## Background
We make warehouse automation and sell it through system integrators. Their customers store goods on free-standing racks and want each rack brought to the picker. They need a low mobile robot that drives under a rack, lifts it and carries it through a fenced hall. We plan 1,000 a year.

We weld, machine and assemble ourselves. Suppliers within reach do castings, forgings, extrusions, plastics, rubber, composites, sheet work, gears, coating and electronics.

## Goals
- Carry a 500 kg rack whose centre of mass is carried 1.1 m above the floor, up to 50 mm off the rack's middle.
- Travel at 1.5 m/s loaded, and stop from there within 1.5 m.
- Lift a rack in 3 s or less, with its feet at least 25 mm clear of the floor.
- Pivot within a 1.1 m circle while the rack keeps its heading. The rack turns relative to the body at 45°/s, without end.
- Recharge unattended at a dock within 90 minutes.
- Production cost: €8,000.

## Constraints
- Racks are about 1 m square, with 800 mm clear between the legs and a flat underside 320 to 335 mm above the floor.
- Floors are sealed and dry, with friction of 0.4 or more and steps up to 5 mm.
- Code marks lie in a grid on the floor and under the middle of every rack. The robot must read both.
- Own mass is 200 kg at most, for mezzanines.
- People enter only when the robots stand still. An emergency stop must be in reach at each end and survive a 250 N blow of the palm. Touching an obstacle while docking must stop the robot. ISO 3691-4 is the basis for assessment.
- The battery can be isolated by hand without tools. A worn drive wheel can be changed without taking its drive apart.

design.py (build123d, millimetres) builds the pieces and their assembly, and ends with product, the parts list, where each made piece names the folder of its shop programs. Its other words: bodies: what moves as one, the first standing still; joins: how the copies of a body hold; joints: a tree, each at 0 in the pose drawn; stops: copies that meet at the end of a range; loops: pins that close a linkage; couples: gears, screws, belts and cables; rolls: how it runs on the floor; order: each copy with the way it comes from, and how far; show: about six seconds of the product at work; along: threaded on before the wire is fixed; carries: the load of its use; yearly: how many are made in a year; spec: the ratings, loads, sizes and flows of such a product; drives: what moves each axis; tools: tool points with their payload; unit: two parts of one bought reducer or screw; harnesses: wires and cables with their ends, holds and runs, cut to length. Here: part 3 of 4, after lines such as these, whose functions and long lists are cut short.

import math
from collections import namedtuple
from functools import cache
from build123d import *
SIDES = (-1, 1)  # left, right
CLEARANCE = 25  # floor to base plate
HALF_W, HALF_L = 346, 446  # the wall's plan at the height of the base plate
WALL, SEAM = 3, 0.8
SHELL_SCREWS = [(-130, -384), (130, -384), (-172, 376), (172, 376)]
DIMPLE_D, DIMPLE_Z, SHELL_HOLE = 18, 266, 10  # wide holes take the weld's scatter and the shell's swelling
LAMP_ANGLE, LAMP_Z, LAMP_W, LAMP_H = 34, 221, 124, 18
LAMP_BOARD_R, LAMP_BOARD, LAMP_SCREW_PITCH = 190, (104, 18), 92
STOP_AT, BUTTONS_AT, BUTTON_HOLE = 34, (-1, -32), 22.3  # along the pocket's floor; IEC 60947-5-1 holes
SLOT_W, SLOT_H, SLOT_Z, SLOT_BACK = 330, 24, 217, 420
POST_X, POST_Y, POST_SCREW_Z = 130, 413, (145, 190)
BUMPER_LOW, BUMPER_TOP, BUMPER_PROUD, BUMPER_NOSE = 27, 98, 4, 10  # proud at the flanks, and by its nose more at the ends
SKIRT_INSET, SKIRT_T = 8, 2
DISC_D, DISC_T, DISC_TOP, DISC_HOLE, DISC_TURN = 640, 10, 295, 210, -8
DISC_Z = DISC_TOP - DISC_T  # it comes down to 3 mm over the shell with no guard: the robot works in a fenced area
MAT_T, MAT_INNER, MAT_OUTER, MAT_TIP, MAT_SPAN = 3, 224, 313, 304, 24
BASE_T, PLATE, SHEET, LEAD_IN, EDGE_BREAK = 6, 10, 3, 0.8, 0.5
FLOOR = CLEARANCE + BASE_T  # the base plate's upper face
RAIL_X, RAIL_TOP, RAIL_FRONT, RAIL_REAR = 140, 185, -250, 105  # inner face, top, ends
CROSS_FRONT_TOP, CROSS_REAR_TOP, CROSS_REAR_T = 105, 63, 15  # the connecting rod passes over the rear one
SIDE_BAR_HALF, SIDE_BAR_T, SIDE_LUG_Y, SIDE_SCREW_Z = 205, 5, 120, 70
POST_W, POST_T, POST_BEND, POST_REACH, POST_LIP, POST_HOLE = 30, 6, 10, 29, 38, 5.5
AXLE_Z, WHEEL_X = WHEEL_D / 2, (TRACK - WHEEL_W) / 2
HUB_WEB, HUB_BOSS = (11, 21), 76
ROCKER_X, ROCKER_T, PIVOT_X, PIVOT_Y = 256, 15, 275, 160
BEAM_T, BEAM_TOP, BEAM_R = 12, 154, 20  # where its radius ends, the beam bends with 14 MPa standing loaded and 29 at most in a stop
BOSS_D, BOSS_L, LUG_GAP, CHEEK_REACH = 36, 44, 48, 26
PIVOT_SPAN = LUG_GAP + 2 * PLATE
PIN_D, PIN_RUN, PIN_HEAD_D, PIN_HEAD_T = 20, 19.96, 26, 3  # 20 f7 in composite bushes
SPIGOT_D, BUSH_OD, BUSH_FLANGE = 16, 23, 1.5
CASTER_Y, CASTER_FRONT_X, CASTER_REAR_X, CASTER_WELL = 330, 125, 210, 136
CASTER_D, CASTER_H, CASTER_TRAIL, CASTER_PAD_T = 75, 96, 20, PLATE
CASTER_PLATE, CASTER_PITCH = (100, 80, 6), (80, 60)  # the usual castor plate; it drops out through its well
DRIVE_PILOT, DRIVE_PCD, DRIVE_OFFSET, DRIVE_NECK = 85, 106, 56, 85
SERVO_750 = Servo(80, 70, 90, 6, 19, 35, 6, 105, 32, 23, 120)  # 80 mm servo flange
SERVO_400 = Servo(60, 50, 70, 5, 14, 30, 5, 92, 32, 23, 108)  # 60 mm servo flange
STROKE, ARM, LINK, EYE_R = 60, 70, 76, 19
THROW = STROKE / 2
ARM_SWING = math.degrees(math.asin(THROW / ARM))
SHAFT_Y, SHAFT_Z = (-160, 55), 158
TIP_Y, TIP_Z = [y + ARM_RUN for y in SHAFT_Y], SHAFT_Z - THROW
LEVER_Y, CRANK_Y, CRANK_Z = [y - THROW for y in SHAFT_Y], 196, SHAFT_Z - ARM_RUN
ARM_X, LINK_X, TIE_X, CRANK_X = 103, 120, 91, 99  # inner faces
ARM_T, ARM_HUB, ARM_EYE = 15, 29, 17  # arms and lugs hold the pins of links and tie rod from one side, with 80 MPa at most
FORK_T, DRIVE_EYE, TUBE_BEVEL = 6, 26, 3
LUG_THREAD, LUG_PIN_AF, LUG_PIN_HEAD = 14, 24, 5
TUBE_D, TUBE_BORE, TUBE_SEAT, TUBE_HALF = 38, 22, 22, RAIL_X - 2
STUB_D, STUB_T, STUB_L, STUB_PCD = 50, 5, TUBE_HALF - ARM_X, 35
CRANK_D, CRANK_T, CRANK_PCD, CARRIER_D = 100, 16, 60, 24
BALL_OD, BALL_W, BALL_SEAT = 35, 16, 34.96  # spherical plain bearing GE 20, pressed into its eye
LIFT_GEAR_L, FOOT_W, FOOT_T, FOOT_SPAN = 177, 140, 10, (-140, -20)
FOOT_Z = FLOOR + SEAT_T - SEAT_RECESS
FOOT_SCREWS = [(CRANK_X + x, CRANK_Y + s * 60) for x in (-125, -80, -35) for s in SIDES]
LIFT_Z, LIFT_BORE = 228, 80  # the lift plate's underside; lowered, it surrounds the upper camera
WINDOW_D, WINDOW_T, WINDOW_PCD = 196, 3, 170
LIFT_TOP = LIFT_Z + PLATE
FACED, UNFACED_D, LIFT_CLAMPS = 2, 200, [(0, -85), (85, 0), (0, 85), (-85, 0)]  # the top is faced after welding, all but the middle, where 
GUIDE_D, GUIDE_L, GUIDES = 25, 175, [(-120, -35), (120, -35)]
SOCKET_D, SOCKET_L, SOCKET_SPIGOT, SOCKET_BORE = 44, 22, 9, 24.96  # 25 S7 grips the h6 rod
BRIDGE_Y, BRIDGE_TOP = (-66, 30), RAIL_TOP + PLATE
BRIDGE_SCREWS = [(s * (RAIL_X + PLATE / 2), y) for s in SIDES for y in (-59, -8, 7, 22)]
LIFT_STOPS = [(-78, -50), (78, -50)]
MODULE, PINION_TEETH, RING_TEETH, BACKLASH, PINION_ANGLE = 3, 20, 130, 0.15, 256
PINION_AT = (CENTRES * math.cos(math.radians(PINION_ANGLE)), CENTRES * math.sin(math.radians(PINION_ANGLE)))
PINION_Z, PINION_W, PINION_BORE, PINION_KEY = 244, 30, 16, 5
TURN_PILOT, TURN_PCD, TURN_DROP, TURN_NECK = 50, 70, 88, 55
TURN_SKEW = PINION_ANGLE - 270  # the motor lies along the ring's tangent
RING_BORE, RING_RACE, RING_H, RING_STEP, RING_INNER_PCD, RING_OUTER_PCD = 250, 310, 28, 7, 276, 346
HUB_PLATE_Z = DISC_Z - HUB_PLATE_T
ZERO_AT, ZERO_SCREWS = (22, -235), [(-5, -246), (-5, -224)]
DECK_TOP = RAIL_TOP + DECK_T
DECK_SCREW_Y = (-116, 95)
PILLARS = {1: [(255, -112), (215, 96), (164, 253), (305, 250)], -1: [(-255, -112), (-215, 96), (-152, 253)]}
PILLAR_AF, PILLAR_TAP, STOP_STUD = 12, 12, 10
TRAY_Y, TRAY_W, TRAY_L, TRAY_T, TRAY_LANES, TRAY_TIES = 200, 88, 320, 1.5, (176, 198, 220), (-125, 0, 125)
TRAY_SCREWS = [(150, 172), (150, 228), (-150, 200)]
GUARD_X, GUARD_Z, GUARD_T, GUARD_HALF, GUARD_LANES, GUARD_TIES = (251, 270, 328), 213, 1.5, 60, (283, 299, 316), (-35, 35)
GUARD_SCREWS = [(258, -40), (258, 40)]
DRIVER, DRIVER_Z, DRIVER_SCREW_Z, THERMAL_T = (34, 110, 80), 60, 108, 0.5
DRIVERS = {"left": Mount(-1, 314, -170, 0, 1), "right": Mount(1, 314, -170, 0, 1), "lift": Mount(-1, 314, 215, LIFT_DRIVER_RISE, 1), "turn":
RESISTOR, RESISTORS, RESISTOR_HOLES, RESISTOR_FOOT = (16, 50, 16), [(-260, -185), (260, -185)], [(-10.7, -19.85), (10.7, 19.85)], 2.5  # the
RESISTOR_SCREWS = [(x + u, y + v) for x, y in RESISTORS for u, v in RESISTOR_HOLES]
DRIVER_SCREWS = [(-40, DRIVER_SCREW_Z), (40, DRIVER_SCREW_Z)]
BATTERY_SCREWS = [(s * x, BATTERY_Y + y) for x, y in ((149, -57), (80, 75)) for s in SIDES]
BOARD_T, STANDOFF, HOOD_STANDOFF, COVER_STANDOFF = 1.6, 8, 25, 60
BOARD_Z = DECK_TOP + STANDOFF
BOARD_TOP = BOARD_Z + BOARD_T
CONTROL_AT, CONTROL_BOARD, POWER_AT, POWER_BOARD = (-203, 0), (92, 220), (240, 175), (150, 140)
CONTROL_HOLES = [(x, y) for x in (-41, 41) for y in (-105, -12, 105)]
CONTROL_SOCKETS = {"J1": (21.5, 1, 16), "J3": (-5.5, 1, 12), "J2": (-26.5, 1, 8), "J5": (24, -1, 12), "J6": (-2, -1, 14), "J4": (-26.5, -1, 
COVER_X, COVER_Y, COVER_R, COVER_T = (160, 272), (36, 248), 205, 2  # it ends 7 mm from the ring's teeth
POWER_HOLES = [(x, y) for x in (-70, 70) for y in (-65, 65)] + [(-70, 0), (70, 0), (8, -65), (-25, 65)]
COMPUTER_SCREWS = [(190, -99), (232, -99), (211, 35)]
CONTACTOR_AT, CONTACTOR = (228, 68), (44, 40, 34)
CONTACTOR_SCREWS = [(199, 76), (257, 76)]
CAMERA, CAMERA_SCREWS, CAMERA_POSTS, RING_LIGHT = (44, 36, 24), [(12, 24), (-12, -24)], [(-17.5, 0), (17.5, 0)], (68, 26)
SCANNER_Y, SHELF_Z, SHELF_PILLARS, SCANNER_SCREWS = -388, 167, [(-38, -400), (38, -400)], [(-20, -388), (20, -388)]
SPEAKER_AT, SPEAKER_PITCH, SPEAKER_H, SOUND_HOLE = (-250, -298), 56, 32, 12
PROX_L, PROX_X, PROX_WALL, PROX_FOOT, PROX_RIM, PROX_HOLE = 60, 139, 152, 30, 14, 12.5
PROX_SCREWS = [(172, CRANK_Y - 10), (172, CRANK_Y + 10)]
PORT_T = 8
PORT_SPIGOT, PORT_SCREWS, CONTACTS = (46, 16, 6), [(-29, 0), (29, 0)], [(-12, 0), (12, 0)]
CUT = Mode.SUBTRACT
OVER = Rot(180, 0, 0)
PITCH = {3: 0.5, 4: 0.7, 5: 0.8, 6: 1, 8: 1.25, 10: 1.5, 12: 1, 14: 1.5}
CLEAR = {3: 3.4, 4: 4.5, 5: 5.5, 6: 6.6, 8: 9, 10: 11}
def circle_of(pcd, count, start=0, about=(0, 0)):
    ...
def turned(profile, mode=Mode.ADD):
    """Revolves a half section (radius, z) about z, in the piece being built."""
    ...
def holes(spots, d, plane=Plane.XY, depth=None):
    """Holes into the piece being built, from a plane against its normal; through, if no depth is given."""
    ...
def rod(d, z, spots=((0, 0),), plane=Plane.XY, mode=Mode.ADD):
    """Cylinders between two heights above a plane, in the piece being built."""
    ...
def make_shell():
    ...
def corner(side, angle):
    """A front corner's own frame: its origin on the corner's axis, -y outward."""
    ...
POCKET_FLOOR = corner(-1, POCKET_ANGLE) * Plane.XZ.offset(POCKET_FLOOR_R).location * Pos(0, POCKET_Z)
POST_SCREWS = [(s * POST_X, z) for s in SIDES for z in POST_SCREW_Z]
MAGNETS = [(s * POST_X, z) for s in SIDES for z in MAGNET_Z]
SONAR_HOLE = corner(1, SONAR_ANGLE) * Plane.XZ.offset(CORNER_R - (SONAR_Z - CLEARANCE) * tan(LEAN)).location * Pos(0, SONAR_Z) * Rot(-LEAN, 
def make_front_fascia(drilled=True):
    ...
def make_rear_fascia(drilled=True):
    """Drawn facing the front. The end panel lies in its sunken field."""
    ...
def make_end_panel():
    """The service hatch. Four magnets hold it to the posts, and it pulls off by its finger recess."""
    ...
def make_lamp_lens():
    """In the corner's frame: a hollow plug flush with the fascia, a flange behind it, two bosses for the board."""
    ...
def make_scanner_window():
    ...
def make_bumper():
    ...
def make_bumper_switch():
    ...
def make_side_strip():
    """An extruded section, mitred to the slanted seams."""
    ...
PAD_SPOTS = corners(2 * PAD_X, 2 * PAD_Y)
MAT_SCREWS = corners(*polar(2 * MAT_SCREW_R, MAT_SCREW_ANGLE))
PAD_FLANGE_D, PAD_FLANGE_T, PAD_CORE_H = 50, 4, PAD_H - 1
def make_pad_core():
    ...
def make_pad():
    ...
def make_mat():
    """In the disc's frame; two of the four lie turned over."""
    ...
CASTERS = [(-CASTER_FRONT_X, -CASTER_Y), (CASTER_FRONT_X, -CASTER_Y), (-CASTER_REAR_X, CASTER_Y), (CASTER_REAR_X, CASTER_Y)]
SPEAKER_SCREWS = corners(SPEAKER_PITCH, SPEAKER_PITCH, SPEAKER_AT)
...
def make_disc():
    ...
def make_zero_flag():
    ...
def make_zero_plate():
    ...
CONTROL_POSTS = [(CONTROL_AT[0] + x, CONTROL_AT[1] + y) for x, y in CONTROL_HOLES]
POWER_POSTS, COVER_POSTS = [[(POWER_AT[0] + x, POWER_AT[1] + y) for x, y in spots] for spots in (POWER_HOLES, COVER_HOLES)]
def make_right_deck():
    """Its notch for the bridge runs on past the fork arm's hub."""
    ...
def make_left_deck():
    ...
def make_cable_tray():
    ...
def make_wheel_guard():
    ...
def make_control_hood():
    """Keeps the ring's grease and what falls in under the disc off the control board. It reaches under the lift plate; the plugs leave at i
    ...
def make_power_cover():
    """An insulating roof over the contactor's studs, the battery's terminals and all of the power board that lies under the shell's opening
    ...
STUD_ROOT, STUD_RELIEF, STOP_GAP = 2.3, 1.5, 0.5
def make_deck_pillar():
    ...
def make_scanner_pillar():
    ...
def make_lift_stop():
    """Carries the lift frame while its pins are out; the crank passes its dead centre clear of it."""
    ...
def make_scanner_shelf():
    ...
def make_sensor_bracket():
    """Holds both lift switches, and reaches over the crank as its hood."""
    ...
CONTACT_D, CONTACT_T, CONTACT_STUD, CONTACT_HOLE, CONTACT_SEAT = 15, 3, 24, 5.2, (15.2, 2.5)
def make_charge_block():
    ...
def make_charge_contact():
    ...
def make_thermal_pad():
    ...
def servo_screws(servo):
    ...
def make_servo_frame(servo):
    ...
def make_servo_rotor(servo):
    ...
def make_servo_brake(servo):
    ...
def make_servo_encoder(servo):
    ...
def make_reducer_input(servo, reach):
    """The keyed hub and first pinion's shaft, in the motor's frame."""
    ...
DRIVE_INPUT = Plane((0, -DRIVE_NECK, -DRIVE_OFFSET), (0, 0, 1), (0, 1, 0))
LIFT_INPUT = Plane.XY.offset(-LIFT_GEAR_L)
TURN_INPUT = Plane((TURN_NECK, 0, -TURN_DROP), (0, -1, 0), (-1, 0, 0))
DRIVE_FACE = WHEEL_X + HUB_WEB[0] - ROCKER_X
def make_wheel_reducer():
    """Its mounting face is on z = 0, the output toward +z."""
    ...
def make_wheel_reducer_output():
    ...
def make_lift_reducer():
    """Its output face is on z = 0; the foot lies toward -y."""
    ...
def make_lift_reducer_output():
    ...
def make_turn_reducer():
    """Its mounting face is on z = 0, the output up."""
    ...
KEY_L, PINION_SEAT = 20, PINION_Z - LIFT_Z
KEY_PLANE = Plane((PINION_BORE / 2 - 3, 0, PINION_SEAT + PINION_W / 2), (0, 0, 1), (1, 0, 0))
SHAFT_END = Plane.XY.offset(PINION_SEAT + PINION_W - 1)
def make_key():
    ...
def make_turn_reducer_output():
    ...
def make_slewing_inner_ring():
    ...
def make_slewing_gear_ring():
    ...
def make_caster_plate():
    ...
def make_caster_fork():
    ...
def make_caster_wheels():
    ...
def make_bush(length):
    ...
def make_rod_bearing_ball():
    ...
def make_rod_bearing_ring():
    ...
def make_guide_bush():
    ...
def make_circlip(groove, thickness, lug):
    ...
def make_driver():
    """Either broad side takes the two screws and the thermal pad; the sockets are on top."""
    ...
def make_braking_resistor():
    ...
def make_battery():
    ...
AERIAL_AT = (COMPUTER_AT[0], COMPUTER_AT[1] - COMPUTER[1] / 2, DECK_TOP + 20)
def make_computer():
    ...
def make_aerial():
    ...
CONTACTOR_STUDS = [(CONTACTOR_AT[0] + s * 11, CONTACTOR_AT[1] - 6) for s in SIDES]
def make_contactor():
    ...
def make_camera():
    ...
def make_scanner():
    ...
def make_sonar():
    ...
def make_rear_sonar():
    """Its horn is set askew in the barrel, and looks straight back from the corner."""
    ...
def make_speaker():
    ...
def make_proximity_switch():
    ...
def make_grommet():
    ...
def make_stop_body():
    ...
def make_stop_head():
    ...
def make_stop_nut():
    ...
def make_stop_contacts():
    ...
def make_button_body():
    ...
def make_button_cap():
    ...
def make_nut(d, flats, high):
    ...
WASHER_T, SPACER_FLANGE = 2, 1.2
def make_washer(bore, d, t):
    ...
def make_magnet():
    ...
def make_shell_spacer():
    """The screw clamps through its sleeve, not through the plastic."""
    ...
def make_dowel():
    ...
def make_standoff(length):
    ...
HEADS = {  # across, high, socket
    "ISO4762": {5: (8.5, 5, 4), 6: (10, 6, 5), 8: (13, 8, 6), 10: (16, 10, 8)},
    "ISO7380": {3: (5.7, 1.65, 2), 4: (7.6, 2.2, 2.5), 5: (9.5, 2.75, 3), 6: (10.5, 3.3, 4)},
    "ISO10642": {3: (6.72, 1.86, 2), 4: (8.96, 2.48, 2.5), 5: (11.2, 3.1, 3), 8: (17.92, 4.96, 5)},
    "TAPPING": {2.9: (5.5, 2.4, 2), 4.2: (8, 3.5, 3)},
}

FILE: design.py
@cache
def make_screw(name):
    kind, size = name.split()
    d, length = (float(v) for v in size.lstrip("M").split("x"))
    across, high, socket = HEADS[kind][d]
    tip = [(0, -length), (0.1 * d, -length), (d / 2, 0.8 * d - length)] if kind == "TAPPING" else [(0, -length), (0.4 * d, -length), (d / 2, 0.1 * d - length)]
    top = 0 if kind == "ISO10642" else high
    head = {"ISO10642": [(d / 2, -high), (across / 2, 0)], "ISO4762": [(d / 2, 0), (across / 2, 0), (across / 2, high, 0.1 * d)]}.get(kind, [(d / 2, 0), (across / 2, 0), (across / 2, high, 0.8 * min(high, d / 2))])
    with BuildPart() as screw:
        turned(tip + head + [(0, top)])
        with BuildSketch(Plane.XY.offset(top)):
            RegularPolygon(socket / 2, 6, major_radius=False)
        extrude(amount=-0.55 * high, mode=CUT)
    return screw.part


# ---------------------------------------------------------------- circuit boards
LAMP_HOLES = [(s * LAMP_SCREW_PITCH / 2, 0) for s in SIDES]


FUSES = [(22, 14), (22, -34), (22, 36), (22, -12)]  # the holders' pegs
SOCKET_PEGS = [(x + s * (0.75 * pins - 3.65), end * (CONTROL_BOARD[1] / 2 - 4.6)) for x, end, pins in CONTROL_SOCKETS.values() for s in SIDES]  # Micro-Fit 43045, angled


def board(size, spots, pegs=(), peg=2.4):
    with BuildPart() as card:
        with BuildSketch():
            RectangleRounded(*size, 3)
        extrude(amount=BOARD_T)
        holes(spots, 3.2)
        if pegs:
            holes(pegs, peg)
    return card.part


def make_control_board():
    return board(CONTROL_BOARD, CONTROL_HOLES, SOCKET_PEGS, 3)


def make_power_board():
    return board(POWER_BOARD, POWER_HOLES, FUSES)


def make_lamp_board():
    return board(LAMP_BOARD, LAMP_HOLES)


def make_ring_light():
    with BuildPart() as card:
        rod(RING_LIGHT[0], (0, BOARD_T))
        holes([(0, 0)], RING_LIGHT[1])
        holes(CAMERA_POSTS, 3.2)
    return card.part


# ---------------------------------------------------------------- places
X, Y, Z = Vector(1, 0, 0), Vector(0, 1, 0), Vector(0, 0, 1)


def facing(way, *at):
    """Stands a piece up: its z along a level way, its y upward."""
    return Plane(at, Z.cross(way), way).location


def upright(side, inner, y=0, z=0, t=PLATE):
    """A lengthwise plate on one side, by its inner face."""
    return facing(X, min(side * inner, side * (inner + t)), y, z)


def on(spots, z=0, frame=Location()):
    return [frame * Pos(x, y, z) for x, y in spots]


def lifted(frames, *heights):
    return [frame * Pos(0, 0, z) for frame in frames for z in heights]


def both_ends(frames, half):
    return [frame * turn * Pos(0, 0, half) for frame in frames for turn in (Location(), OVER)]


ENDS = [Location(), Rot(0, 0, 180)]
PIVOTS = [facing(s * X, s * PIVOT_X, PIVOT_Y, AXLE_Z) for s in SIDES] + [facing(Y, 0, -CASTER_Y, AXLE_Z)]
PIVOT_PINS = [frame * OVER for frame in lifted(PIVOTS, PIVOT_SPAN / 2)]
RAILS, NOSE_RIB = [upright(s, RAIL_X) for s in SIDES], upright(1, -PLATE / 2)
FRONT_CROSS, REAR_CROSS = facing(-Y, 0, RAIL_FRONT, 0), facing(Y, 0, RAIL_REAR, 0)
PIVOT_LUGS = [facing(Y, 0, y - CASTER_Y, 0) for y in (-PIVOT_SPAN / 2, LUG_GAP / 2)]
INNER_CHEEKS, OUTER_CHEEKS = [[upright(s, PIVOT_X + x) for s in SIDES] for x in (-PIVOT_SPAN / 2, LUG_GAP / 2)]

PANEL_POSTS = [facing(-Y, s * POST_X, POST_Y, 0) for s in SIDES]
SHELL_POSTS = [Pos(x, y) * Rot(0, 0, 0 if y < 0 else math.copysign(90, -x)) * Pos(0, -POST_REACH) for x, y in SHELL_SCREWS]
CASTER_PADS = [Pos(x, y, CASTER_H + CASTER_PAD_T / 2) * Rot(180 * (y < 0), 180 * (x < 0), 0) * Pos(0, 0, -CASTER_PAD_T / 2) for x, y in CASTERS]
WHEEL_REDUCERS = [Pos(s * ROCKER_X, 0, AXLE_Z) * Rot(0, s * 90, 0) for s in SIDES]
WHEELS = lifted(WHEEL_REDUCERS, WHEEL_X - ROCKER_X)
LIFT_REDUCER = facing(X, CRANK_X, CRANK_Y, CRANK_Z)
TURN_REDUCER = Pos(*PINION_AT, LIFT_Z) * Rot(0, 0, TURN_SKEW)
PINION = Pos(*PINION_AT, LIFT_Z) * Rot(0, 0, PINION_ANGLE + 180 + 180 / PINION_TEETH + (PINION_ANGLE - DISC_TURN) * RING_TEETH / PINION_TEETH)
SERVOS = [facing(Y, s * (ROCKER_X - DRIVE_OFFSET), -DRIVE_NECK, AXLE_Z) for s in SIDES] + [LIFT_REDUCER * LIFT_INPUT.location]
TURN_SERVO = TURN_REDUCER * TURN_INPUT.location
ROCK_TUBES = [facing(X, 0, y, SHAFT_Z) for y in SHAFT_Y]
ARMS = [upright(s, ARM_X, y, SHAFT_Z, ARM_T) * Rot(0, 0, -ARM_SWING) for y in SHAFT_Y for s in SIDES]
STUBS = [facing(-s * X, s * (RAIL_X + PLATE), y, SHAFT_Z) for y in SHAFT_Y for s in SIDES]
STUBS += [ARMS[3] * Pos(0, -ARM)]  # the fifth is the connecting rod's pin
FORK_ARM = upright(1, TUBE_HALF - FORK_T, SHAFT_Y[1], SHAFT_Z, FORK_T) * Rot(0, 0, -ARM_SWING - 90)
PIN_X = ARM_X + ARM_T + LINK_SHOULDER
LINK_PINS, LUG_PINS = [[facing(-s * X, s * PIN_X, y, z) for y in TIP_Y for s in SIDES] for z in (TIP_Z, TIP_Z + LINK)]
LINK_PINS += [facing(-X, LINK_SHOULDER - ARM_X, y, CRANK_Z) for y in LEVER_Y]
BUSHED_EYES = LINK_PINS + [facing(-X, PIN_X, LEVER_Y[1], CRANK_Z)] + LUG_PINS
CRANK_PIN_AT = LIFT_REDUCER * Pos(-THROW, 0, CRANK_T)
ROD_BEARING = CRANK_PIN_AT * Pos(0, 0, COLLAR_T + BALL_W / 2)
DISC = Rot(0, 0, DISC_TURN)
DRIVER_FACES = [facing(m.side * X, m.side * m.x, m.y, m.rise) for m in DRIVERS.values()]
DRIVER_PLATES = {name: facing(m.way * X, m.side * (m.x + SHEET / 2), m.y, 0) * Pos(0, 0, -SHEET / 2) for name, m in DRIVERS.items()}
DRIVER_AT = {name: Pos(m.side * (m.x - THERMAL_T - DRIVER[0] / 2), m.y, m.rise) * Rot(0, 0, 90 - 90 * m.way) for name, m in DRIVERS.items()}
SIDE_BARS = [facing(s * X, s * (HALF_W - SKIRT_INSET - SIDE_BAR_T), 0, 0) for s in SIDES]
SIDE_LUGS = [bar * Pos(s * SIDE_LUG_Y, 0, -PLATE) for bar in SIDE_BARS for s in SIDES]
STANDING = [  # tabs, thickness, places
    ("rail", PLATE, RAILS), ("front", PLATE, [FRONT_CROSS]), ("rear", CROSS_REAR_T, [REAR_CROSS]), ("nose", PLATE, [NOSE_RIB]), ("seat rib", PLATE, RAILS[1:]),
    ("cheek", PLATE, INNER_CHEEKS + OUTER_CHEEKS), ("driver", SHEET, DRIVER_PLATES.values()), ("post", PLATE, PIVOT_LUGS + SIDE_LUGS),
    ("post", POST_T, PANEL_POSTS + [post * facing(Y, 0, 0, 0) for post in SHELL_POSTS])]
CAMERAS = [Pos(0, 0, BRIDGE_TOP), Pos(0, 0, RAIL_TOP) * OVER]
LAMPS = [end * corner(s, LAMP_ANGLE) for end in ENDS for s in SIDES]
LAMP_BOARDS = [lamp * facing(-Y, 0, BOARD_T - LAMP_BOARD_R, LAMP_Z) for lamp in LAMPS]
STOPS = [end * POCKET_FLOOR * Pos(STOP_AT, 0) for end in ENDS]
BUTTONS = [end * POCKET_FLOOR * Pos(u, 0) for end in ENDS for u in BUTTONS_AT]
PORTS = [end * PORT_PLANE.location for end in ENDS]
REAR_SONAR = ENDS[1] * SONAR_HOLE
PROX_GAP = 2
SWITCHES = [facing(-X, PROX_X, CRANK_Y + s * THROW, CRANK_Z) for s in SIDES] + [Pos(*ZERO_AT, DISC_Z - FLAG_T - PROX_GAP)]
SWITCH_NUTS = lifted(SWITCHES[:2], PROX_X - PROX_WALL, PROX_X - PROX_WALL - SHEET - 6) + lifted([Pos(*ZERO_AT)], LIFT_TOP + SHEET, LIFT_TOP - 6)
STANDOFFS = on(CONTROL_POSTS + POWER_POSTS, DECK_TOP) + [p for camera in CAMERAS for p in on(CAMERA_POSTS, CAMERA[2], camera)]

SCREWS = {  # what they hold: their standard, their places. Those in metal go in with medium threadlocker.
    **{f"caster {k}": ("ISO4762 M8x16", on(CASTER_SCREWS, CASTER_PLATE[2], Pos(*at, CASTER_H) * OVER)) for k, at in enumerate(CASTERS, 1)},
    **{f"reducer {k}": ("ISO4762 M8x25", on(DRIVE_SCREWS, ROCKER_T, at)) for k, at in enumerate(WHEEL_REDUCERS, 1)},
    **{f"wheel {k}": ("ISO4762 M5x20", on(WHEEL_SCREWS, HUB_WEB[1], at)) for k, at in enumerate(WHEELS, 1)},
    **{f"servo {k}": ("ISO4762 M6x20", on(servo_screws(SERVO_750), 8, at * OVER)) for k, at in enumerate(SERVOS, 1)},
    **{f"stub {k}": ("ISO10642 M5x12", on(FLANGE_SCREWS, STUB_T, at * OVER)) for k, at in enumerate(STUBS, 1)},
    **{f"rocker pin {k}": ("ISO10642 M5x12", on(FLANGE_SCREWS, STUB_T, at * OVER)) for k, at in enumerate(PIVOT_PINS[:2], 1)},
    **{f"driver {k}": ("ISO7380 M4x10", on(DRIVER_SCREWS, SHEET, at)) for k, at in enumerate(DRIVER_FACES, 1)},
    **{f"camera {k}": ("ISO7380 M4x10", on(CAMERA_SCREWS, 3, at)) for k, at in enumerate(CAMERAS, 1)},
    **{f"ring light {k}": ("ISO7380 M3x6", on(CAMERA_POSTS, CAMERA[2] + STANDOFF + BOARD_T, at)) for k, at in enumerate(CAMERAS, 1)},
    **{f"lamp {k}": ("TAPPING 2.9x9.5", on(LAMP_HOLES, 0, at * OVER)) for k, at in enumerate(LAMP_BOARDS, 1)},
    **{f"fascia {k}": ("TAPPING 4.2x16", on(POST_SCREWS, 0, end * facing(Y, 0, POST_T - POST_Y, 0))) for k, end in enumerate(ENDS, 1)},
    **{f"side bar {k}": ("ISO10642 M5x12", on(SIDE_SCREWS, SIDE_BAR_T, at)) for k, at in enumerate(SIDE_BARS, 1)},
    "sonar": ("ISO7380 M3x8", on(PORT_SCREWS, SKIRT_T + 0.25, PORTS[0] * OVER)),
    "charge block": ("ISO7380 M3x10", on(PORT_SCREWS, SKIRT_T + 0.25, PORTS[1] * OVER)),
    "crank": ("ISO4762 M8x20", on(CRANK_SCREWS, CRANK_T - CRANK_BORE_DEPTH, LIFT_REDUCER)),
    "crank pin": ("ISO4762 M8x40", on([(0, 0)], CRANK_PIN_TIP - PIN_BORE_DEPTH, CRANK_PIN_AT)),
    "lift reducer": ("ISO4762 M10x20", on(FOOT_SCREWS, FOOT_Z + FOOT_T)),
    "sensor bracket": ("ISO7380 M5x8", on(PROX_SCREWS, FLOOR + SHEET)),
    "guide bushes": ("ISO4762 M5x12", on(GUIDE_BUSH_SCREWS, BRIDGE_TOP + 2.9)),
    "bridge": ("ISO4762 M5x20", on(BRIDGE_SCREWS, BRIDGE_TOP)),
    "turn servo": ("ISO4762 M5x20", on(servo_screws(SERVO_400), 8, TURN_SERVO * OVER)),
    "turn reducer": ("ISO7380 M6x20", on(TURN_SCREWS, LIFT_TOP + GUARD_T)),
    "pinion": ("ISO7380 M6x16", on([PINION_AT], PINION_Z + PINION_W + WASHER_T)),
    "zero plate": ("ISO7380 M5x10", on(ZERO_SCREWS, LIFT_TOP + SHEET)),
    "slewing ring": ("ISO4762 M8x30", on(RING_INNER_SCREWS, LIFT_TOP + RING_H - 8)),
    "hub plate": ("ISO10642 M8x25", on(RING_OUTER_SCREWS, DISC_Z, DISC)),
    "rim": ("ISO10642 M4x20", on(RIM_SCREWS, DISC_Z, DISC)),
    "disc": ("ISO10642 M8x20", on(DISC_SCREWS, DISC_TOP, DISC)),
    "pads": ("ISO10642 M8x20", on(PAD_SPOTS, DISC_TOP + PAD_CORE_H, DISC)),
    "flag": ("ISO10642 M3x6", [p * OVER for p in on(FLAG_SCREWS, DISC_Z - FLAG_T, DISC)]),
    "deck pillars": ("ISO10642 M5x12", [p * OVER for p in on(PILLARS[1] + PILLARS[-1], CLEARANCE)]),
    "scanner pillars": ("ISO10642 M5x12", [p * OVER for p in on(SHELF_PILLARS, CLEARANCE)]),
    "decks": ("ISO7380 M5x12", on(PILLARS[1] + PILLARS[-1] + [(s * (RAIL_X + PLATE / 2), y) for s in SIDES for y in DECK_SCREW_Y], DECK_TOP)),
    "tray": ("ISO7380 M4x6", on(TRAY_SCREWS, DECK_TOP + TRAY_T)),
    "guards": ("ISO7380 M4x6", [p for end in ENDS for p in on(GUARD_SCREWS, DECK_TOP + GUARD_T, end)]),
    "power board": ("ISO7380 M3x6", on([spot for spot in POWER_POSTS if spot not in COVER_POSTS], BOARD_TOP)),
    "covers": ("ISO7380 M3x6", on(CONTROL_POSTS, BOARD_TOP + HOOD_STANDOFF + GUARD_T) + on(COVER_POSTS, BOARD_TOP + COVER_STANDOFF + COVER_T)),
    "window": ("ISO7380 M4x10", on(WINDOW_SCREWS, LIFT_TOP + FACED + WINDOW_T)),
    "mats": ("ISO7380 M4x10", on(MAT_SCREWS, DISC_TOP + MAT_T, DISC)),
    "deck units": ("ISO7380 M4x8", on(COMPUTER_SCREWS + CONTACTOR_SCREWS, DECK_TOP + 3)),
    "scanner": ("ISO7380 M3x8", [p * OVER for p in on(SCANNER_SCREWS, SHELF_Z)]),
    "shelf": ("ISO7380 M5x12", on(SHELF_PILLARS, SHELF_Z + SHEET)),
    "speaker": ("ISO7380 M4x10", on(SPEAKER_SCREWS, FLOOR + 4)),
    "resistors": ("ISO7380 M3x8", on(RESISTOR_SCREWS, FLOOR + RESISTOR_FOOT)),
    "battery": ("ISO7380 M5x10", on(BATTERY_SCREWS, FLOOR + 4)),
    "shell": ("ISO7380 M5x10", on(SHELL_SCREWS, DIMPLE_Z + SPACER_FLANGE)),
}
SCREW_KINDS = {"ISO4762": "Cap screw", "ISO7380": "Button screw", "ISO10642": "Countersunk screw", "TAPPING": "Tapping screw"}


def screw_name(standard):
    kind, size = standard.split()
    return f"{SCREW_KINDS[kind]} {size}"


def all_screws(standard):
    return each([place for kind, places in SCREWS.values() if kind == standard for place in places], make_screw(standard))


def each(places, piece):
    return [place * piece for place in places]


if __name__ == "__main__":
    assembly = Compound(children=[
        Pos(0, 0, CLEARANCE) * make_base_plate(),  # Base plate-1
        *each(RAILS, make_rail()),  # Rail
        FRONT_CROSS * make_front_cross_member(),  # Front cross member-1
        REAR_CROSS * make_rear_cross_member(),  # Rear cross member-1
        NOSE_RIB * make_nose_rib(),  # Nose rib-1
        *each(PIVOT_LUGS, make_pivot_lug()),  # Pivot lug
        *each(INNER_CHEEKS, make_inner_cheek()),  # Inner cheek
        *each(OUTER_CHEEKS, make_outer_cheek()),  # Outer cheek
        Pos(0, 0, FLOOR) * make_lift_seat(),  # Lift seat-1
        RAILS[1] * make_seat_rib(),  # Seat rib-1
        *each(ENDS, make_skirt()),  # Skirt
        *each(SIDE_LUGS, make_side_lug()),  # Side lug
        *each(SIDE_BARS, make_side_bar()),  # Side bar
        *each(SHELL_POSTS, make_shell_post()),  # Shell post
        *each(PANEL_POSTS, make_panel_post()),  # Panel post
        *each([end * STAY_PLANE.location for end in ENDS], make_button_stay()),  # Button stay
        *each([DRIVER_PLATES[name] for name in ("left", "right", "turn")], make_driver_plate()),  # Driver plate
        DRIVER_PLATES["lift"] * make_lift_driver_plate(),  # Lift driver plate-1
        *each([upright(s, ROCKER_X, 0, AXLE_Z, ROCKER_T) for s in SIDES], make_rocker()),  # Rocker
        facing(-Y, 0, BEAM_T / 2 - CASTER_Y, 0) * make_caster_beam(),  # Caster beam-1
        *each(PIVOTS, make_pivot_boss()),  # Pivot boss
        *each(PIVOT_PINS[:2], make_rocker_pin()),  # Rocker pin
        PIVOT_PINS[2] * make_pivot_pin(),  # Pivot pin-1
        PIVOT_PINS[2] * Pos(0, 0, PIVOT_GRIP - PIVOT_SHIM) * make_washer(PIN_D + 0.1, 28, PIVOT_SHIM),  # Large shim-1
        *each(both_ends(PIVOTS, BOSS_L / 2) + both_ends(ROCK_TUBES, TUBE_HALF), make_bush(21.5)),  # Long bush
        *each(lifted(PIVOT_PINS[2:], PIVOT_GRIP) + lifted([ROD_BEARING], BALL_W / 2 + 0.1), make_circlip(19, 1.2, 4)),  # Large circlip
        *each(CASTER_PADS, make_caster_pad()),  # Caster pad
        *each(on(CASTERS), make_caster_plate()),  # Caster plate
        *each(on(CASTERS), make_caster_fork()),  # Caster fork
        *each([facing(X, x, y + CASTER_TRAIL, CASTER_D / 2) for x, y in CASTERS], make_caster_wheels()),  # Caster wheels
        *each(WHEELS, make_wheel_hub()),  # Wheel hub
        *each(WHEELS, make_tyre()),  # Tyre
        *each(WHEEL_REDUCERS, make_wheel_reducer()),  # Wheel reducer
        *each(WHEEL_REDUCERS, make_wheel_reducer_output()),  # Wheel reducer output
        *each(SERVOS[:2], make_reducer_input(SERVO_750, DRIVE_NECK - CARRIER_D / 2 - 0.5)),  # Wheel reducer input
        *each(SERVOS, make_servo_frame(SERVO_750)),  # Servo motor frame
        *each(SERVOS, make_servo_rotor(SERVO_750)),  # Servo motor rotor
        *each(SERVOS, make_servo_brake(SERVO_750)),  # Servo motor brake
        *each(SERVOS, make_servo_encoder(SERVO_750)),  # Servo motor encoder
        LIFT_REDUCER * make_lift_reducer(),  # Lift reducer-1
        LIFT_REDUCER * make_lift_reducer_output(),  # Lift reducer output-1
        SERVOS[2] * make_reducer_input(SERVO_750, LIFT_GEAR_L - 100.5),  # Lift reducer input-1
        LIFT_REDUCER * make_crank(),  # Crank-1
        CRANK_PIN_AT * make_crank_pin(),  # Crank pin-1
        ROD_BEARING * make_rod_bearing_ball(),  # Rod bearing ball-1
        ROD_BEARING * make_rod_bearing_ring(),  # Rod bearing ring-1
        upright(1, LINK_X, LEVER_Y[1], CRANK_Z) * make_connecting_rod(),  # Connecting rod-1
        upright(-1, TIE_X, LEVER_Y[0], CRANK_Z) * make_tie_rod(),  # Tie rod-1
        *each(ROCK_TUBES, make_rock_tube()),  # Rock tube
        *each(ARMS[::2], make_bell_crank()),  # Bell crank
        ARMS[3] * make_drive_crank(),  # Drive crank-1
        FORK_ARM * make_fork_arm(),  # Fork arm-1
        ARMS[1] * make_lift_arm(),  # Lift arm-1
        *each(STUBS, make_stub_shaft()),  # Stub shaft
        *each([upright(s, LINK_X, y, TIP_Z) * Rot(0, 0, 90) for y in TIP_Y for s in SIDES], make_lift_link()),  # Lift link
        *each(LINK_PINS, make_link_pin()),  # Link pin
        *each(LUG_PINS, make_lug_pin()),  # Lug pin
        *each(lifted(BUSHED_EYES, LINK_SHOULDER - 2), make_bush(11.5)),  # Short bush
        *each(lifted(LINK_PINS, LINK_GRIP - LINK_SHIM), make_washer(SPIGOT_D + 0.1, 22, LINK_SHIM)),  # Small shim
        *each(lifted(LINK_PINS, LINK_GRIP), make_circlip(15.2, 1, 3.7)),  # Small circlip
        Pos(0, 0, RAIL_TOP) * make_bridge(),  # Bridge-1
        *each(on(GUIDES, BRIDGE_TOP), make_guide_bush()),  # Guide bush
        *each(on(LIFT_STOPS, BRIDGE_TOP), make_lift_stop()),  # Lift stop
        Pos(0, 0, LIFT_Z) * make_lift_plate(),  # Lift plate-1
        Pos(0, 0, LIFT_TOP + FACED) * make_camera_window(),  # Camera window-1
        *each([upright(s, ARM_X, y, TIP_Z + LINK, ARM_T) for y in TIP_Y for s in SIDES], make_lift_lug()),  # Lift lug
        *each(on(GUIDES, LIFT_Z), make_guide_socket()),  # Guide socket
        *each(on(GUIDES, LIFT_Z + SOCKET_SPIGOT), make_guide_rod()),  # Guide rod
        TURN_REDUCER * make_turn_reducer(),  # Turn reducer-1
        PINION * make_turn_reducer_output(),  # Turn reducer output-1
        TURN_SERVO * make_reducer_input(SERVO_400, TURN_NECK - CARRIER_D / 2 - 0.5),  # Turn reducer input-1
        TURN_SERVO * make_servo_frame(SERVO_400),  # Turn motor frame-1
        TURN_SERVO * make_servo_rotor(SERVO_400),  # Turn motor rotor-1
        TURN_SERVO * make_servo_brake(SERVO_400),  # Turn motor brake-1
        TURN_SERVO * make_servo_encoder(SERVO_400),  # Turn motor encoder-1
        PINION * KEY_PLANE.location * make_key(),  # Key-1
        PINION * Pos(0, 0, PINION_SEAT) * make_pinion(),  # Pinion-1
        Pos(*PINION_AT, PINION_Z + PINION_W) * make_washer(CLEAR[6], 22, WASHER_T),  # Pinion washer-1
        TURN_REDUCER * Pos(0, 0, PLATE) * make_pinion_guard(),  # Pinion guard-1
        *each(on(RING_DOWELS, LIFT_Z), make_dowel()),  # Dowel
        Pos(0, 0, LIFT_TOP) * make_slewing_inner_ring(),  # Slewing inner ring-1
        DISC * Pos(0, 0, LIFT_TOP) * make_slewing_gear_ring(),  # Slewing gear ring-1
        DISC * Pos(0, 0, HUB_PLATE_Z) * make_hub_plate(),  # Hub plate-1
        DISC * Pos(0, 0, HUB_PLATE_Z) * make_opening_rim(),  # Opening rim-1
        DISC * Pos(0, 0, DISC_Z) * make_disc(),  # Disc-1
        *each(on(PAD_SPOTS, DISC_TOP, DISC), make_pad_core()),  # Pad core
        *each(on(PAD_SPOTS, DISC_TOP, DISC), make_pad()),  # Pad
        *each([DISC * end * Pos(0, 0, DISC_TOP + MAT_T / 2) * Rot(0, turn, 0) * Pos(0, 0, -MAT_T / 2) for end in ENDS for turn in (0, 180)], make_mat()),  # Mat
        DISC * Pos(*ZERO_AT, DISC_Z) * OVER * make_zero_flag(),  # Zero flag-1
        Pos(0, 0, LIFT_TOP) * make_zero_plate(),  # Zero plate-1
        Pos(0, CRANK_Y) * make_sensor_bracket(),  # Sensor bracket-1
        *each(SWITCHES, make_proximity_switch()),  # Proximity switch
        *each(SWITCH_NUTS, make_nut(12, 18, 6)),  # Switch nut
        *each(DRIVER_FACES, make_thermal_pad()),  # Thermal pad
        *each(DRIVER_AT.values(), make_driver()),  # Servo driver
        *each(on(RESISTORS, FLOOR), make_braking_resistor()),  # Braking resistor
        *each(on(PILLARS[1] + PILLARS[-1], FLOOR), make_deck_pillar()),  # Deck pillar
        Pos(0, 0, RAIL_TOP) * make_left_deck(),  # Left deck-1
        Pos(0, 0, RAIL_TOP) * make_right_deck(),  # Right deck-1
        Pos(0, TRAY_Y, DECK_TOP) * make_cable_tray(),  # Cable tray-1
        *each(ENDS[::-1], make_wheel_guard()),  # Wheel guard
        *each(STANDOFFS, make_standoff(STANDOFF)),  # Standoff
        Pos(*CONTROL_AT, BOARD_Z) * make_control_board(),  # Control board-1
        Pos(*POWER_AT, BOARD_Z) * make_power_board(),  # Power board-1
        *each(on(CONTROL_POSTS, BOARD_TOP), make_standoff(HOOD_STANDOFF)),  # Hood standoff
        Pos(*CONTROL_AT, BOARD_TOP + HOOD_STANDOFF) * make_control_hood(),  # Control hood-1
        *each(on(COVER_POSTS, BOARD_TOP), make_standoff(COVER_STANDOFF)),  # Cover standoff
        Pos(0, 0, BOARD_TOP + COVER_STANDOFF) * make_power_cover(),  # Power cover-1
        Pos(0, 0, DECK_TOP) * make_computer(),  # Computer-1
        Pos(AERIAL_AT) * make_aerial(),  # Aerial-1
        Pos(0, 0, DECK_TOP) * make_contactor(),  # Contactor-1
        *each(CAMERAS, make_camera()),  # Camera
        *each(lifted(CAMERAS, CAMERA[2] + STANDOFF), make_ring_light()),  # Ring light
        *each(on(SHELF_PILLARS, FLOOR), make_scanner_pillar()),  # Scanner pillar
        Pos(0, 0, SHELF_Z) * make_scanner_shelf(),  # Scanner shelf-1
        Pos(0, SCANNER_Y, SHELF_Z + SHEET) * make_scanner(),  # Laser scanner-1
        Pos(*SPEAKER_AT, FLOOR) * make_speaker(),  # Speaker-1
        Location() * make_battery(),  # Battery-1
        PORTS[0] * make_sonar(),  # Ultrasonic sensor-1
        REAR_SONAR * make_rear_sonar(),  # Rear sonar-1
        REAR_SONAR * Pos(0, 0, -WALL - 3.5) * make_nut(22, 25, 3),  # Rear sonar nut-1
        PORTS[1] * make_charge_block(),  # Charge block-1
        *each([p * OVER for p in on(CONTACTS, PORT_T - CONTACT_SEAT[1], PORTS[1])], make_charge_contact()),  # Charge contact
        *each(lifted(on(CONTACTS, -PORT_SPIGOT[2], PORTS[1]), -4.7, -10.4) + on(CONTACTOR_STUDS, DECK_TOP + CONTACTOR[2] + 1), make_nut(5, 8, 4.7)),  # Terminal nut

        *each([end * LEAD_HOLE for end in ENDS], make_grommet()),  # Grommet
        *each(ENDS, make_bumper_switch()),  # Bumper switch
        *each(ENDS, make_bumper()),  # Bumper
        *each([end * Pos(HALF_W - SKIRT_INSET, 0, BUMPER_LOW) for end in ENDS[::-1]], make_side_strip()),  # Side strip
        ENDS[0] * make_front_fascia(),  # Front fascia-1
        facing(Y, 0, -SLOT_BACK, SLOT_Z) * make_scanner_window(),  # Scanner window-1
        ENDS[1] * make_rear_fascia(),  # Rear fascia-1
        ENDS[1] * make_end_panel(),  # End panel-1
        *each(on(MAGNETS, 0, facing(Y, 0, POST_Y, 0)), make_magnet()),  # Magnet
        *each(LAMPS, make_lamp_lens()),  # Lamp lens
        *each(LAMP_BOARDS, make_lamp_board()),  # Lamp board
        *each(STOPS, make_stop_body()),  # Stop button body
        *each(STOPS, make_stop_head()),  # Stop button head
        *each(STOPS, make_stop_nut()),  # Stop button nut
        *each(STOPS, make_stop_contacts()),  # Stop button contacts
        *each(BUTTONS, make_button_body()),  # Push button body
        *each(BUTTONS, make_button_cap()),  # Push button cap
        *each(lifted(BUTTONS, -WALL - 3), make_nut(22, 25, 3)),  # Push button nut
        Location() * make_shell(),  # Shell-1
        *each(on(SHELL_SCREWS, DIMPLE_Z), make_shell_spacer()),  # Shell spacer
        *all_screws("ISO10642 M3x6"),  # Countersunk screw M3x6
        *all_screws("ISO10642 M4x20"),  # Countersunk screw M4x20
        *all_screws("ISO10642 M5x12"),  # Countersunk screw M5x12
        *all_screws("ISO10642 M8x20"),  # Countersunk screw M8x20
        *all_screws("ISO10642 M8x25"),  # Countersunk screw M8x25
        *all_screws("ISO4762 M5x12"),  # Cap screw M5x12
        *all_screws("ISO4762 M5x20"),  # Cap screw M5x20
        *all_screws("ISO4762 M6x20"),  # Cap screw M6x20
        *all_screws("ISO4762 M8x16"),  # Cap screw M8x16
        *all_screws("ISO4762 M8x20"),  # Cap screw M8x20
        *all_screws("ISO4762 M8x25"),  # Cap screw M8x25
        *all_screws("ISO4762 M8x30"),  # Cap screw M8x30
        *all_screws("ISO4762 M8x40"),  # Cap screw M8x40
        *all_screws("ISO4762 M10x20"),  # Cap screw M10x20
        *all_screws("ISO7380 M3x6"),  # Button screw M3x6
        *all_screws("ISO7380 M3x8"),  # Button screw M3x8
        *all_screws("ISO7380 M3x10"),  # Button screw M3x10
        *all_screws("ISO7380 M4x6"),  # Button screw M4x6
        *all_screws("ISO7380 M4x8"),  # Button screw M4x8
        *all_screws("ISO7380 M4x10"),  # Button screw M4x10
        *all_screws("ISO7380 M5x8"),  # Button screw M5x8
        *all_screws("ISO7380 M5x10"),  # Button screw M5x10
        *all_screws("ISO7380 M5x12"),  # Button screw M5x12
        *all_screws("ISO7380 M6x16"),  # Button screw M6x16
        *all_screws("ISO7380 M6x20"),  # Button screw M6x20
        *all_screws("TAPPING 2.9x9.5"),  # Tapping screw 2.9x9.5
        *all_screws("TAPPING 4.2x16"),  # Tapping screw 4.2x16
    ])


# ---------------------------------------------------------------- pieces
ORANGE, BLACK, GREY, FRAME = "#f4692f plastic", "#16171b plastic", "#626264 paint", "#26272a paint"
S235, S355, ALU, ALU_SHEET = "mild steel S235", "structural steel S355", "aluminium 6061-T6", "aluminium 5052-H32"
MADE = [  # material, finish, pieces
    (S235, FRAME, "Skirt, Driver plate, Lift driver plate"),
    (S355, FRAME, "Base plate, Rail, Front cross member, Rear cross member, Nose rib, Pivot lug, Inner cheek, Outer cheek, Side lug, Shell post, Panel post, Button stay, Lift seat, Seat rib, Lift plate, Lift lug, Guide socket"),
    (S355, "zinc steel", "Rocker, Caster beam, Caster pad, Pivot boss, Rock tube, Bell crank, Drive crank, Fork arm, Lift arm, Lift link, Tie rod, Connecting rod"),
    (S235, "zinc steel", "Zero flag, Zero plate, Sensor bracket, Cable tray, Wheel guard, Pinion guard, Control hood"),
    ("alloy steel 42CrMo4", "blackened steel", "Pivot pin, Rocker pin, Link pin, Lug pin, Crank pin, Stub shaft, Crank"),
    ("free-cutting steel 11SMnPb30", "zinc steel", "Pad core, Lift stop"),
    ("hardened shaft steel", "ground steel", "Guide rod"),
    ("case-hardening steel 16MnCr5", "blackened steel", "Pinion"),
    ("cast iron", "grey paint", "Wheel hub"),
    ("rubber", "#b5551d rubber", "Tyre"),
    (ALU, GREY, "Disc"),
    (ALU, "black anodised aluminium", "Hub plate, Bridge, Side bar"),
    (ALU, "aluminium", "Opening rim, Deck pillar, Scanner pillar"),
    (ALU_SHEET, "aluminium", "Left deck, Right deck, Scanner shelf"),
    ("ABS", ORANGE, "Shell, End panel"),
    ("PC-ABS", BLACK, "Front fascia, Rear fascia"),
    ("PC", "#d6d4d2 plastic", "Lamp lens"),
    ("acrylic", "#120a10 plastic", "Scanner window"),  # black to the eye, clear to infrared
    ("acrylic", "clear", "Camera window"),
    ("PC V0", "clear", "Power cover"),
    ("acetal (POM)", BLACK, "Charge block"),
    ("copper", "nickel", "Charge contact"),
    ("rubber EPDM", "#121317 rubber", "Bumper, Side strip, Pad"),
    ("rubber NBR", "#68696a rubber", "Mat"),
    ("silicone", "#8fb4d0 rubber", "Thermal pad"),
    ("FR4", "green", "Control board, Power board"),
    ("FR4", "white", "Lamp board"),
    ("FR4", "black", "Ring light"),
]


def threads(size, spots, plane, start, end, male=False, pitch=None):
    return [{"male": male, "d": size, "pitch": pitch or PITCH[size], "from": plane.from_local_coords((*spot, start)), "to": plane.from_local_coords((*spot, end))} for spot in spots]


def seat_threads(servo, plane):
    return threads(servo.screw, servo_screws(servo), plane, 0, 16)


XY, MIDDLE = Plane.XY, [(0, 0)]
STEEL, CASE, DARK, NYLON = ("steel", "steel"), ("aluminium", "aluminium"), ("aluminium", "black paint"), ("PA6", "black plastic")
BOUGHT = {  # as ordered: its pieces, each with (material, finish), grams and threads
    "servo motor 48 V 750 W, 2.39 N m, 3000 rpm, 19 A, 80 mm flange, 24 V spring brake 1.5 N m for emergency stops of 400 J, 17 bit encoder": [
        ("Servo motor frame", DARK, 1900), ("Servo motor rotor", STEEL, 750), ("Servo motor brake", DARK, 600), ("Servo motor encoder", NYLON, 80)],
    "servo motor 48 V 400 W, 1.27 N m, 3000 rpm, 11 A, 60 mm flange, 24 V spring brake, 17 bit encoder": [
        ("Turn motor frame", DARK, 900), ("Turn motor rotor", STEEL, 370), ("Turn motor brake", DARK, 350), ("Turn motor encoder", NYLON, 60)],
    "right-angle planetary reducer 20:1, size 90, 80 N m, 120 peak, flange output on taper roller bearings 4.5 kN, sealed": [
        ("Wheel reducer", CASE, 2700, threads(8, DRIVE_SCREWS, XY, 0, -14) + seat_threads(SERVO_750, DRIVE_INPUT)),
        ("Wheel reducer output", STEEL, 1150, threads(5, WHEEL_SCREWS, XY, DRIVE_FACE, DRIVE_FACE - 13)), ("Wheel reducer input", STEEL, 230)],
    "foot-mounted planetary reducer 150:1, size 100, 320 N m, 500 peak, flange output 9 kN, sealed": [
        ("Lift reducer", CASE, 5200, seat_threads(SERVO_750, LIFT_INPUT)),
        ("Lift reducer output", STEEL, 1800, threads(8, circle_of(CRANK_PCD, 8), XY, 0, -16)), ("Lift reducer input", STEEL, 240)],
    "right-angle planetary reducer 40:1, size 60, 45 N m, 72 peak, keyed 16 mm shaft, sealed": [
        ("Turn reducer", CASE, 1150, threads(6, circle_of(TURN_PCD, 4, 45), XY, 0, -14) + seat_threads(SERVO_400, TURN_INPUT)),
        ("Turn reducer output", STEEL, 550, threads(6, MIDDLE, SHAFT_END, 0, -16)), ("Turn reducer input", STEEL, 130)],
    "four-point slewing ring bearing 250 x 396 x 35, outer teeth module 3 x 130, sealed": [
        ("Slewing inner ring", ("steel", "blackened steel"), 5400),
        ("Slewing gear ring", ("steel", "blackened steel"), 9100, threads(8, RING_OUTER_SCREWS, XY, RING_H + RING_STEP, RING_H + RING_STEP - 18))],
    "twin-wheel swivel castor 75 x 24 polyurethane, 96 high, plate 100 x 80, holes 80 x 60, 250 kg": [
        ("Caster plate", ("steel", "zinc steel"), 470), ("Caster fork", ("steel", "zinc steel"), 380), ("Caster wheels", ("PA6", "#b5551d plastic"), 380)],
    "flanged composite bush 20 x 23 x 21.5, flange 30": [("Long bush", ("steel", "tin-plated steel"), 20)],
    "flanged composite bush 20 x 23 x 11.5, flange 30": [("Short bush", ("steel", "tin-plated steel"), 12)],
    "spherical plain bearing GE 20 C, 20 x 35 x 16, 31 kN": [("Rod bearing ring", STEEL, 35), ("Rod bearing ball", ("steel", "chrome"), 32)],
    "flanged bronze guide bush with graphite plugs, 25 x 35 x 80, flange 58, 50 MPa": [("Guide bush", ("phosphor bronze", "bronze"), 410)],
    "shaft circlip DIN 471 20 x 1.2, groove 19 x 1.3": [("Large circlip", ("spring steel", "blackened spring steel"), 1.3)],
    "shaft circlip DIN 471 16 x 1, groove 15.2 x 1.1": [("Small circlip", ("spring steel", "blackened spring steel"), 0.8)],
    "shim washer DIN 988 20 x 28 x 2": [("Large shim", STEEL, 4.7)],
    "shim washer DIN 988 16 x 22 x 1": [("Small shim", STEEL, 1.4)],
    "parallel key DIN 6885 A 5 x 5 x 20": [("Key", STEEL, 3.7)],
    "washer DIN 440 6.6 x 22 x 2": [("Pinion washer", ("steel", "zinc steel"), 5.4)],
    "flanged compression limiter for M5, 5.3 x 8 x 3, flange 15": [("Shell spacer", ("steel", "blackened steel"), 2.1)],
    **{f"brass board standoff M3 x {length} with a 5 mm stud": [(name, ("brass", "brass"), grams, threads(3, MIDDLE, XY, 0, -5, True) + threads(3, MIDDLE, XY, length, length - 6))]
       for name, length, grams in (("Standoff", STANDOFF, 1.8), ("Hood standoff", HOOD_STANDOFF, 5.5), ("Cover standoff", COVER_STANDOFF, 13))},
    "servo driver 24 to 60 V, 20 A, 60 A peak, CANopen, quick-stop input, two-channel STO, brake output with release input, braking chopper at 57 V": [
        ("Servo driver", ("aluminium", "#33507a paint"), 400, [t for s in SIDES for t in threads(4, DRIVER_SCREWS, Plane.YZ, s * DRIVER[0] / 2, s * (DRIVER[0] / 2 - 10))])],
    "aluminium-housed braking resistor 4.7 ohm, 50 W, 1000 J pulse, with leads": [("Braking resistor", ("aluminium", "#c9a544 paint"), 35)],
    "LiFePO4 battery pack 48 V 27 Ah, 60 A, 100 A for 10 s, with a 63 A circuit breaker as main switch, BMS protection, thermistors, CAN, an on/off key input and a switched 30 A charge port": [("Battery", ("aluminium", "#2f5f9e paint"), 13000)],
    "navigation computer 24 V 12 W, two PoE ports, CAN, Wi-Fi radio with aerial": [("Computer", DARK, 380), ("Aerial", NYLON, 10)],
    "sealed DC contactor 60 V 100 A, coil 24 V 3 W, mirror contact, M5 studs": [("Contactor", NYLON, 160, threads(5, CONTACTOR_STUDS, XY, CONTACTOR[2], CONTACTOR[2] + 9, True))],
    "code-reading camera 1.3 MP with lens, Ethernet, PoE 2 W": [("Camera", DARK, 80, threads(3, CAMERA_POSTS, XY, CAMERA[2], CAMERA[2] - 7))],
    "laser obstacle scanner 24 V 3.6 W, 5 m, eight field sets chosen by three inputs, two self-tested 250 mA stop outputs and a warning output": [("Laser scanner", NYLON, 130, threads(3, [(x, y - SCANNER_Y) for x, y in SCANNER_SCREWS], XY, 0, 7))],
    "ultrasonic sensor 24 V 0.5 W, 1.5 m, switching output": [("Ultrasonic sensor", ("PA6", BLACK), 25, threads(3, PORT_SCREWS, XY, 0, 7))],
    "ultrasonic reversing sensor M22 with nut, 24 V 0.5 W, 1.5 m, 110 degree beam at 30 degrees, switching output": [
        ("Rear sonar", NYLON, 12, threads(22, MIDDLE, XY, 0, -14, True, 1)), ("Rear sonar nut", NYLON, 1, threads(22, MIDDLE, XY, 0, 3, False, 1))],
    "inductive proximity sensor M12 x 60, 4 mm, PNP, 24 V 0.2 W": [("Proximity switch", ("brass", "nickel"), 30, threads(12, MIDDLE, XY, 0, 8 - PROX_L, True))],
    "enclosed loudspeaker 68 x 68 x 32, 8 ohm, 3 W": [("Speaker", NYLON, 130)],
    "safety edge contact strip 14 x 4 x 770, two normally closed channels, 24 V, self-adhesive": [("Bumper switch", ("rubber", "yellow rubber"), 60)],
    "rubber grommet 6 x 9.5 x 2": [("Grommet", ("rubber", "black rubber"), 0.5)],
    "emergency stop switch for a 22 mm hole in a 3 mm panel, 40 mm mushroom, twist release, 2 NC": [
        ("Stop button body", NYLON, 14, threads(22, MIDDLE, XY, -13, -0.5, True, 1.5)), ("Stop button head", ("PA6", "red plastic"), 14),
        ("Stop button nut", ("PA6", "grey plastic"), 4, threads(22, MIDDLE, XY, -WALL - 6, -WALL, False, 1.5)), ("Stop button contacts", ("PA6", "grey plastic"), 28)],
    "stainless push button switch for a 22 mm hole in a 3 mm panel, momentary, 5 A": [
        ("Push button body", ("stainless steel 304", "stainless steel"), 29, threads(22, MIDDLE, XY, 0, -16, True, 1)), ("Push button cap", ("stainless steel 304", "stainless steel"), 5),
        ("Push button nut", ("brass", "nickel"), 5, threads(22, MIDDLE, XY, 0, 3, False, 1))],
}
PIECES = {name: {"folder": name.lower().replace(" ", "_"), "material": material, "finish": finish} for material, finish, names in MADE for name in names.split(", ")}
for unit, parts in BOUGHT.items():
    for name, (material, finish), grams, *tapped in parts:
        PIECES[name] = {"bought": unit, "material": material, "finish": finish, "grams": grams, **({"threads": tapped[0]} if tapped else {})}
PIECES |= {screw_name(standard): {"bought": standard, "finish": "blackened steel"} for standard, places in SCREWS.values()}
PIECES |= {"Dowel": {"bought": "ISO2338 8x24"}, "Switch nut": {"bought": "ISO4035 M12x1"}, "Terminal nut": {"bought": "ISO4032 M5"}, "Magnet": {"bought": "MAGNET 8x3"}}
for name in ("Large circlip", "Small circlip"):
    PIECES[name]["flexible"] = True
PIECES["Lift stop"]["threads"] = threads(6, MIDDLE, XY, -STUD_RELIEF, -STOP_STUD, True)
PIECES["Bridge"]["threads"] = threads(6, LIFT_STOPS, XY, PLATE, 0)
PIECES["Lug pin"]["threads"] = threads(LUG_THREAD, MIDDLE, XY, LUG_RELIEF, LUG_TIP, True)
PIECES["Lift lug"]["threads"] = threads(LUG_THREAD, MIDDLE, XY, ARM_T, 0)


# ---------------------------------------------------------------- order of assembly
def n(piece, *numbers):
    """The names of copies."""
    return [f"{piece}-{k}" for k in numbers or (1,)]


def screws(*sets):
    names, counts = [], {}
    for key, (standard, places) in SCREWS.items():
        first = counts.get(standard, 0) + 1
        counts[standard] = first + len(places) - 1
        if key in sets:
            names += n(screw_name(standard), *range(first, first + len(places)))
    return names


def put(copies, way=Z, travel=300):
    return {"put": [copies] if isinstance(copies, str) else copies, "from": way, "travel": travel}


def group(name, steps, way=Z, travel=300, path=None):
    return [{"group": name, "steps": steps}, {"put": ["@" + name], "path": path} if path else put("@" + name, way, travel)]


def axis_of(frame):
    return frame.z_axis.direction


def copies_in(steps):
    return [copy for step in steps for copy in (copies_in(step["steps"]) if "group" in step else step["put"]) if copy[0] != "@"]


def bushed(k, way):
    return [put(f"Long bush-{2 * k - 1}", way, 30), put(f"Long bush-{2 * k}", -way, 30)]


def caster_steps(k):
    return [put([f"Caster {part}-{k}" for part in ("plate", "fork", "wheels")], -Z, 120), put(screws(f"caster {k}"), -Z, 100)]


def servo_steps(k):
    way = -axis_of(SERVOS[k - 1])
    return [put([f"Servo motor {part}-{k}" for part in ("frame", "rotor", "brake", "encoder")], way, 60), put(screws(f"servo {k}"), way, 180)]


def flanged_pin_steps(copy, fixing, frame, travel):
    return [put(copy, -axis_of(frame), travel), put(screws(fixing), -axis_of(frame), 20)]


def driver_steps(name):
    k, out = list(DRIVERS).index(name) + 1, DRIVERS[name].side * X
    return [put(f"Thermal pad-{k}", -out, 20), put(f"Servo driver-{k}"), put(screws(f"driver {k}"), out, 20)]


def rocker_steps(k, side):
    out = side * X
    wheel = group(f"wheel {k}", [put(f"Wheel hub-{k}"), {"put": n("Tyre", k), "in_place": "poured"}], out, 80)
    return [put(f"Rocker-{k}"), put(f"Pivot boss-{k}", out, 50), put(f"Caster pad-{k + 2}", -Z, 40), *bushed(k, out), *caster_steps(k + 2),
            put([f"Wheel reducer{part}-{k}" for part in ("", " output", " input")], -out, 60), put(screws(f"reducer {k}"), out, 50), *servo_steps(k), *wheel, put(screws(f"wheel {k}"), out, 60)]


def link_pin_steps(k):
    way = axis_of(LINK_PINS[k - 1])
    return [put(f"Link pin-{k}", -way, 34), put(f"Small shim-{k}", way, 8), put(f"Small circlip-{k}", way, 8)]


def rod_steps(copy, bushes, more=()):
    way = axis_of(BUSHED_EYES[bushes[0] - 1])
    return group(copy.lower(), [put(copy), put(n("Short bush", *bushes), way, 20), *more], -way, 40)


def switch_steps(k):
    way = axis_of(SWITCHES[k - 1])
    return [put(f"Proximity switch-{k}", way, 70), put(f"Switch nut-{2 * k - 1}", way, 50), put(f"Switch nut-{2 * k}", -way, 50)]


def camera_steps(k):
    way, first = axis_of(CAMERAS[k - 1]), len(CONTROL_POSTS + POWER_POSTS) + 2 * k - 1
    return [put(copies, way, 50) for copies in (f"Camera-{k}", screws(f"camera {k}"), n("Standoff", first, first + 1), f"Ring light-{k}", screws(f"ring light {k}"))]


def fascia_steps(k, fascia):
    steps, way, pair = [put(fascia)], axis_of(STOPS[k - 1]), (2 * k - 1, 2 * k)
    for j in pair:
        inward = -axis_of(LAMP_BOARDS[j - 1])
        steps += [put(copies, inward, 30) for copies in (f"Lamp lens-{j}", f"Lamp board-{j}", screws(f"lamp {j}"))]
        steps += [put([f"Push button body-{j}", f"Push button cap-{j}"], way, 45), put(f"Push button nut-{j}", -way, 45)]
    return steps + [put([f"Stop button body-{k}", f"Stop button head-{k}"], way, 40), put(f"Stop button nut-{k}", -way, 30), put(f"Stop button contacts-{k}", -way, 30)]


FOUR = (1, 2, 3, 4)
BEAM_STEPS = [put("Caster beam-1"), put("Pivot boss-3", -Y, 50), put(n("Caster pad", 1, 2), -Z, 40), *bushed(3, Y), *caster_steps(1), *caster_steps(2)]
ROCK_STEPS = [[put(f"Rock tube-{k}"), put(f"Bell crank-{k}", -X, 50), *[put(arm, X, 50) for arm in right], *bushed(k + 3, X)] for k, right in ((1, ["Lift arm-1"]), (2, ["Drive crank-1", "Fork arm-1"]))]
LINKAGE_STEPS = [
    *group("rear rock shaft", ROCK_STEPS[1]), *rod_steps("Tie rod-1", (5, 6)), *link_pin_steps(6), *group("front rock shaft", ROCK_STEPS[0], -X, 40), *link_pin_steps(5),
    *[step for k in FOUR for step in rod_steps(f"Lift link-{k}", (k, k + 7)) + link_pin_steps(k)]]
CRANK_STEPS = [*group("crank", [put("Crank-1"), put("Crank pin-1", X, 30)], X, 30), put(screws("crank", "crank pin"), X, 50)]
LIFT_DRIVE_STEPS = [
    put(["Lift reducer-1", "Lift reducer output-1", "Lift reducer input-1"]), *servo_steps(3), *CRANK_STEPS,
    *rod_steps("Connecting rod-1", (7,), [put(["Rod bearing ring-1", "Rod bearing ball-1"], X, 30)]), put("Large circlip-2", X, 8)]
PINION_STEPS = [put("Pinion-1", Z, 60), put("Pinion washer-1", Z, 30), put(screws("pinion"), Z, 30)]
TURN_DRIVE_STEPS = [
    put(["Turn reducer-1", "Turn reducer output-1", "Turn reducer input-1"]), put([f"Turn motor {part}-1" for part in ("frame", "rotor", "brake", "encoder")], -axis_of(TURN_SERVO), 50),
    put(screws("turn servo"), -axis_of(TURN_SERVO), 160), put("Key-1", PINION.x_axis.direction, 15)]
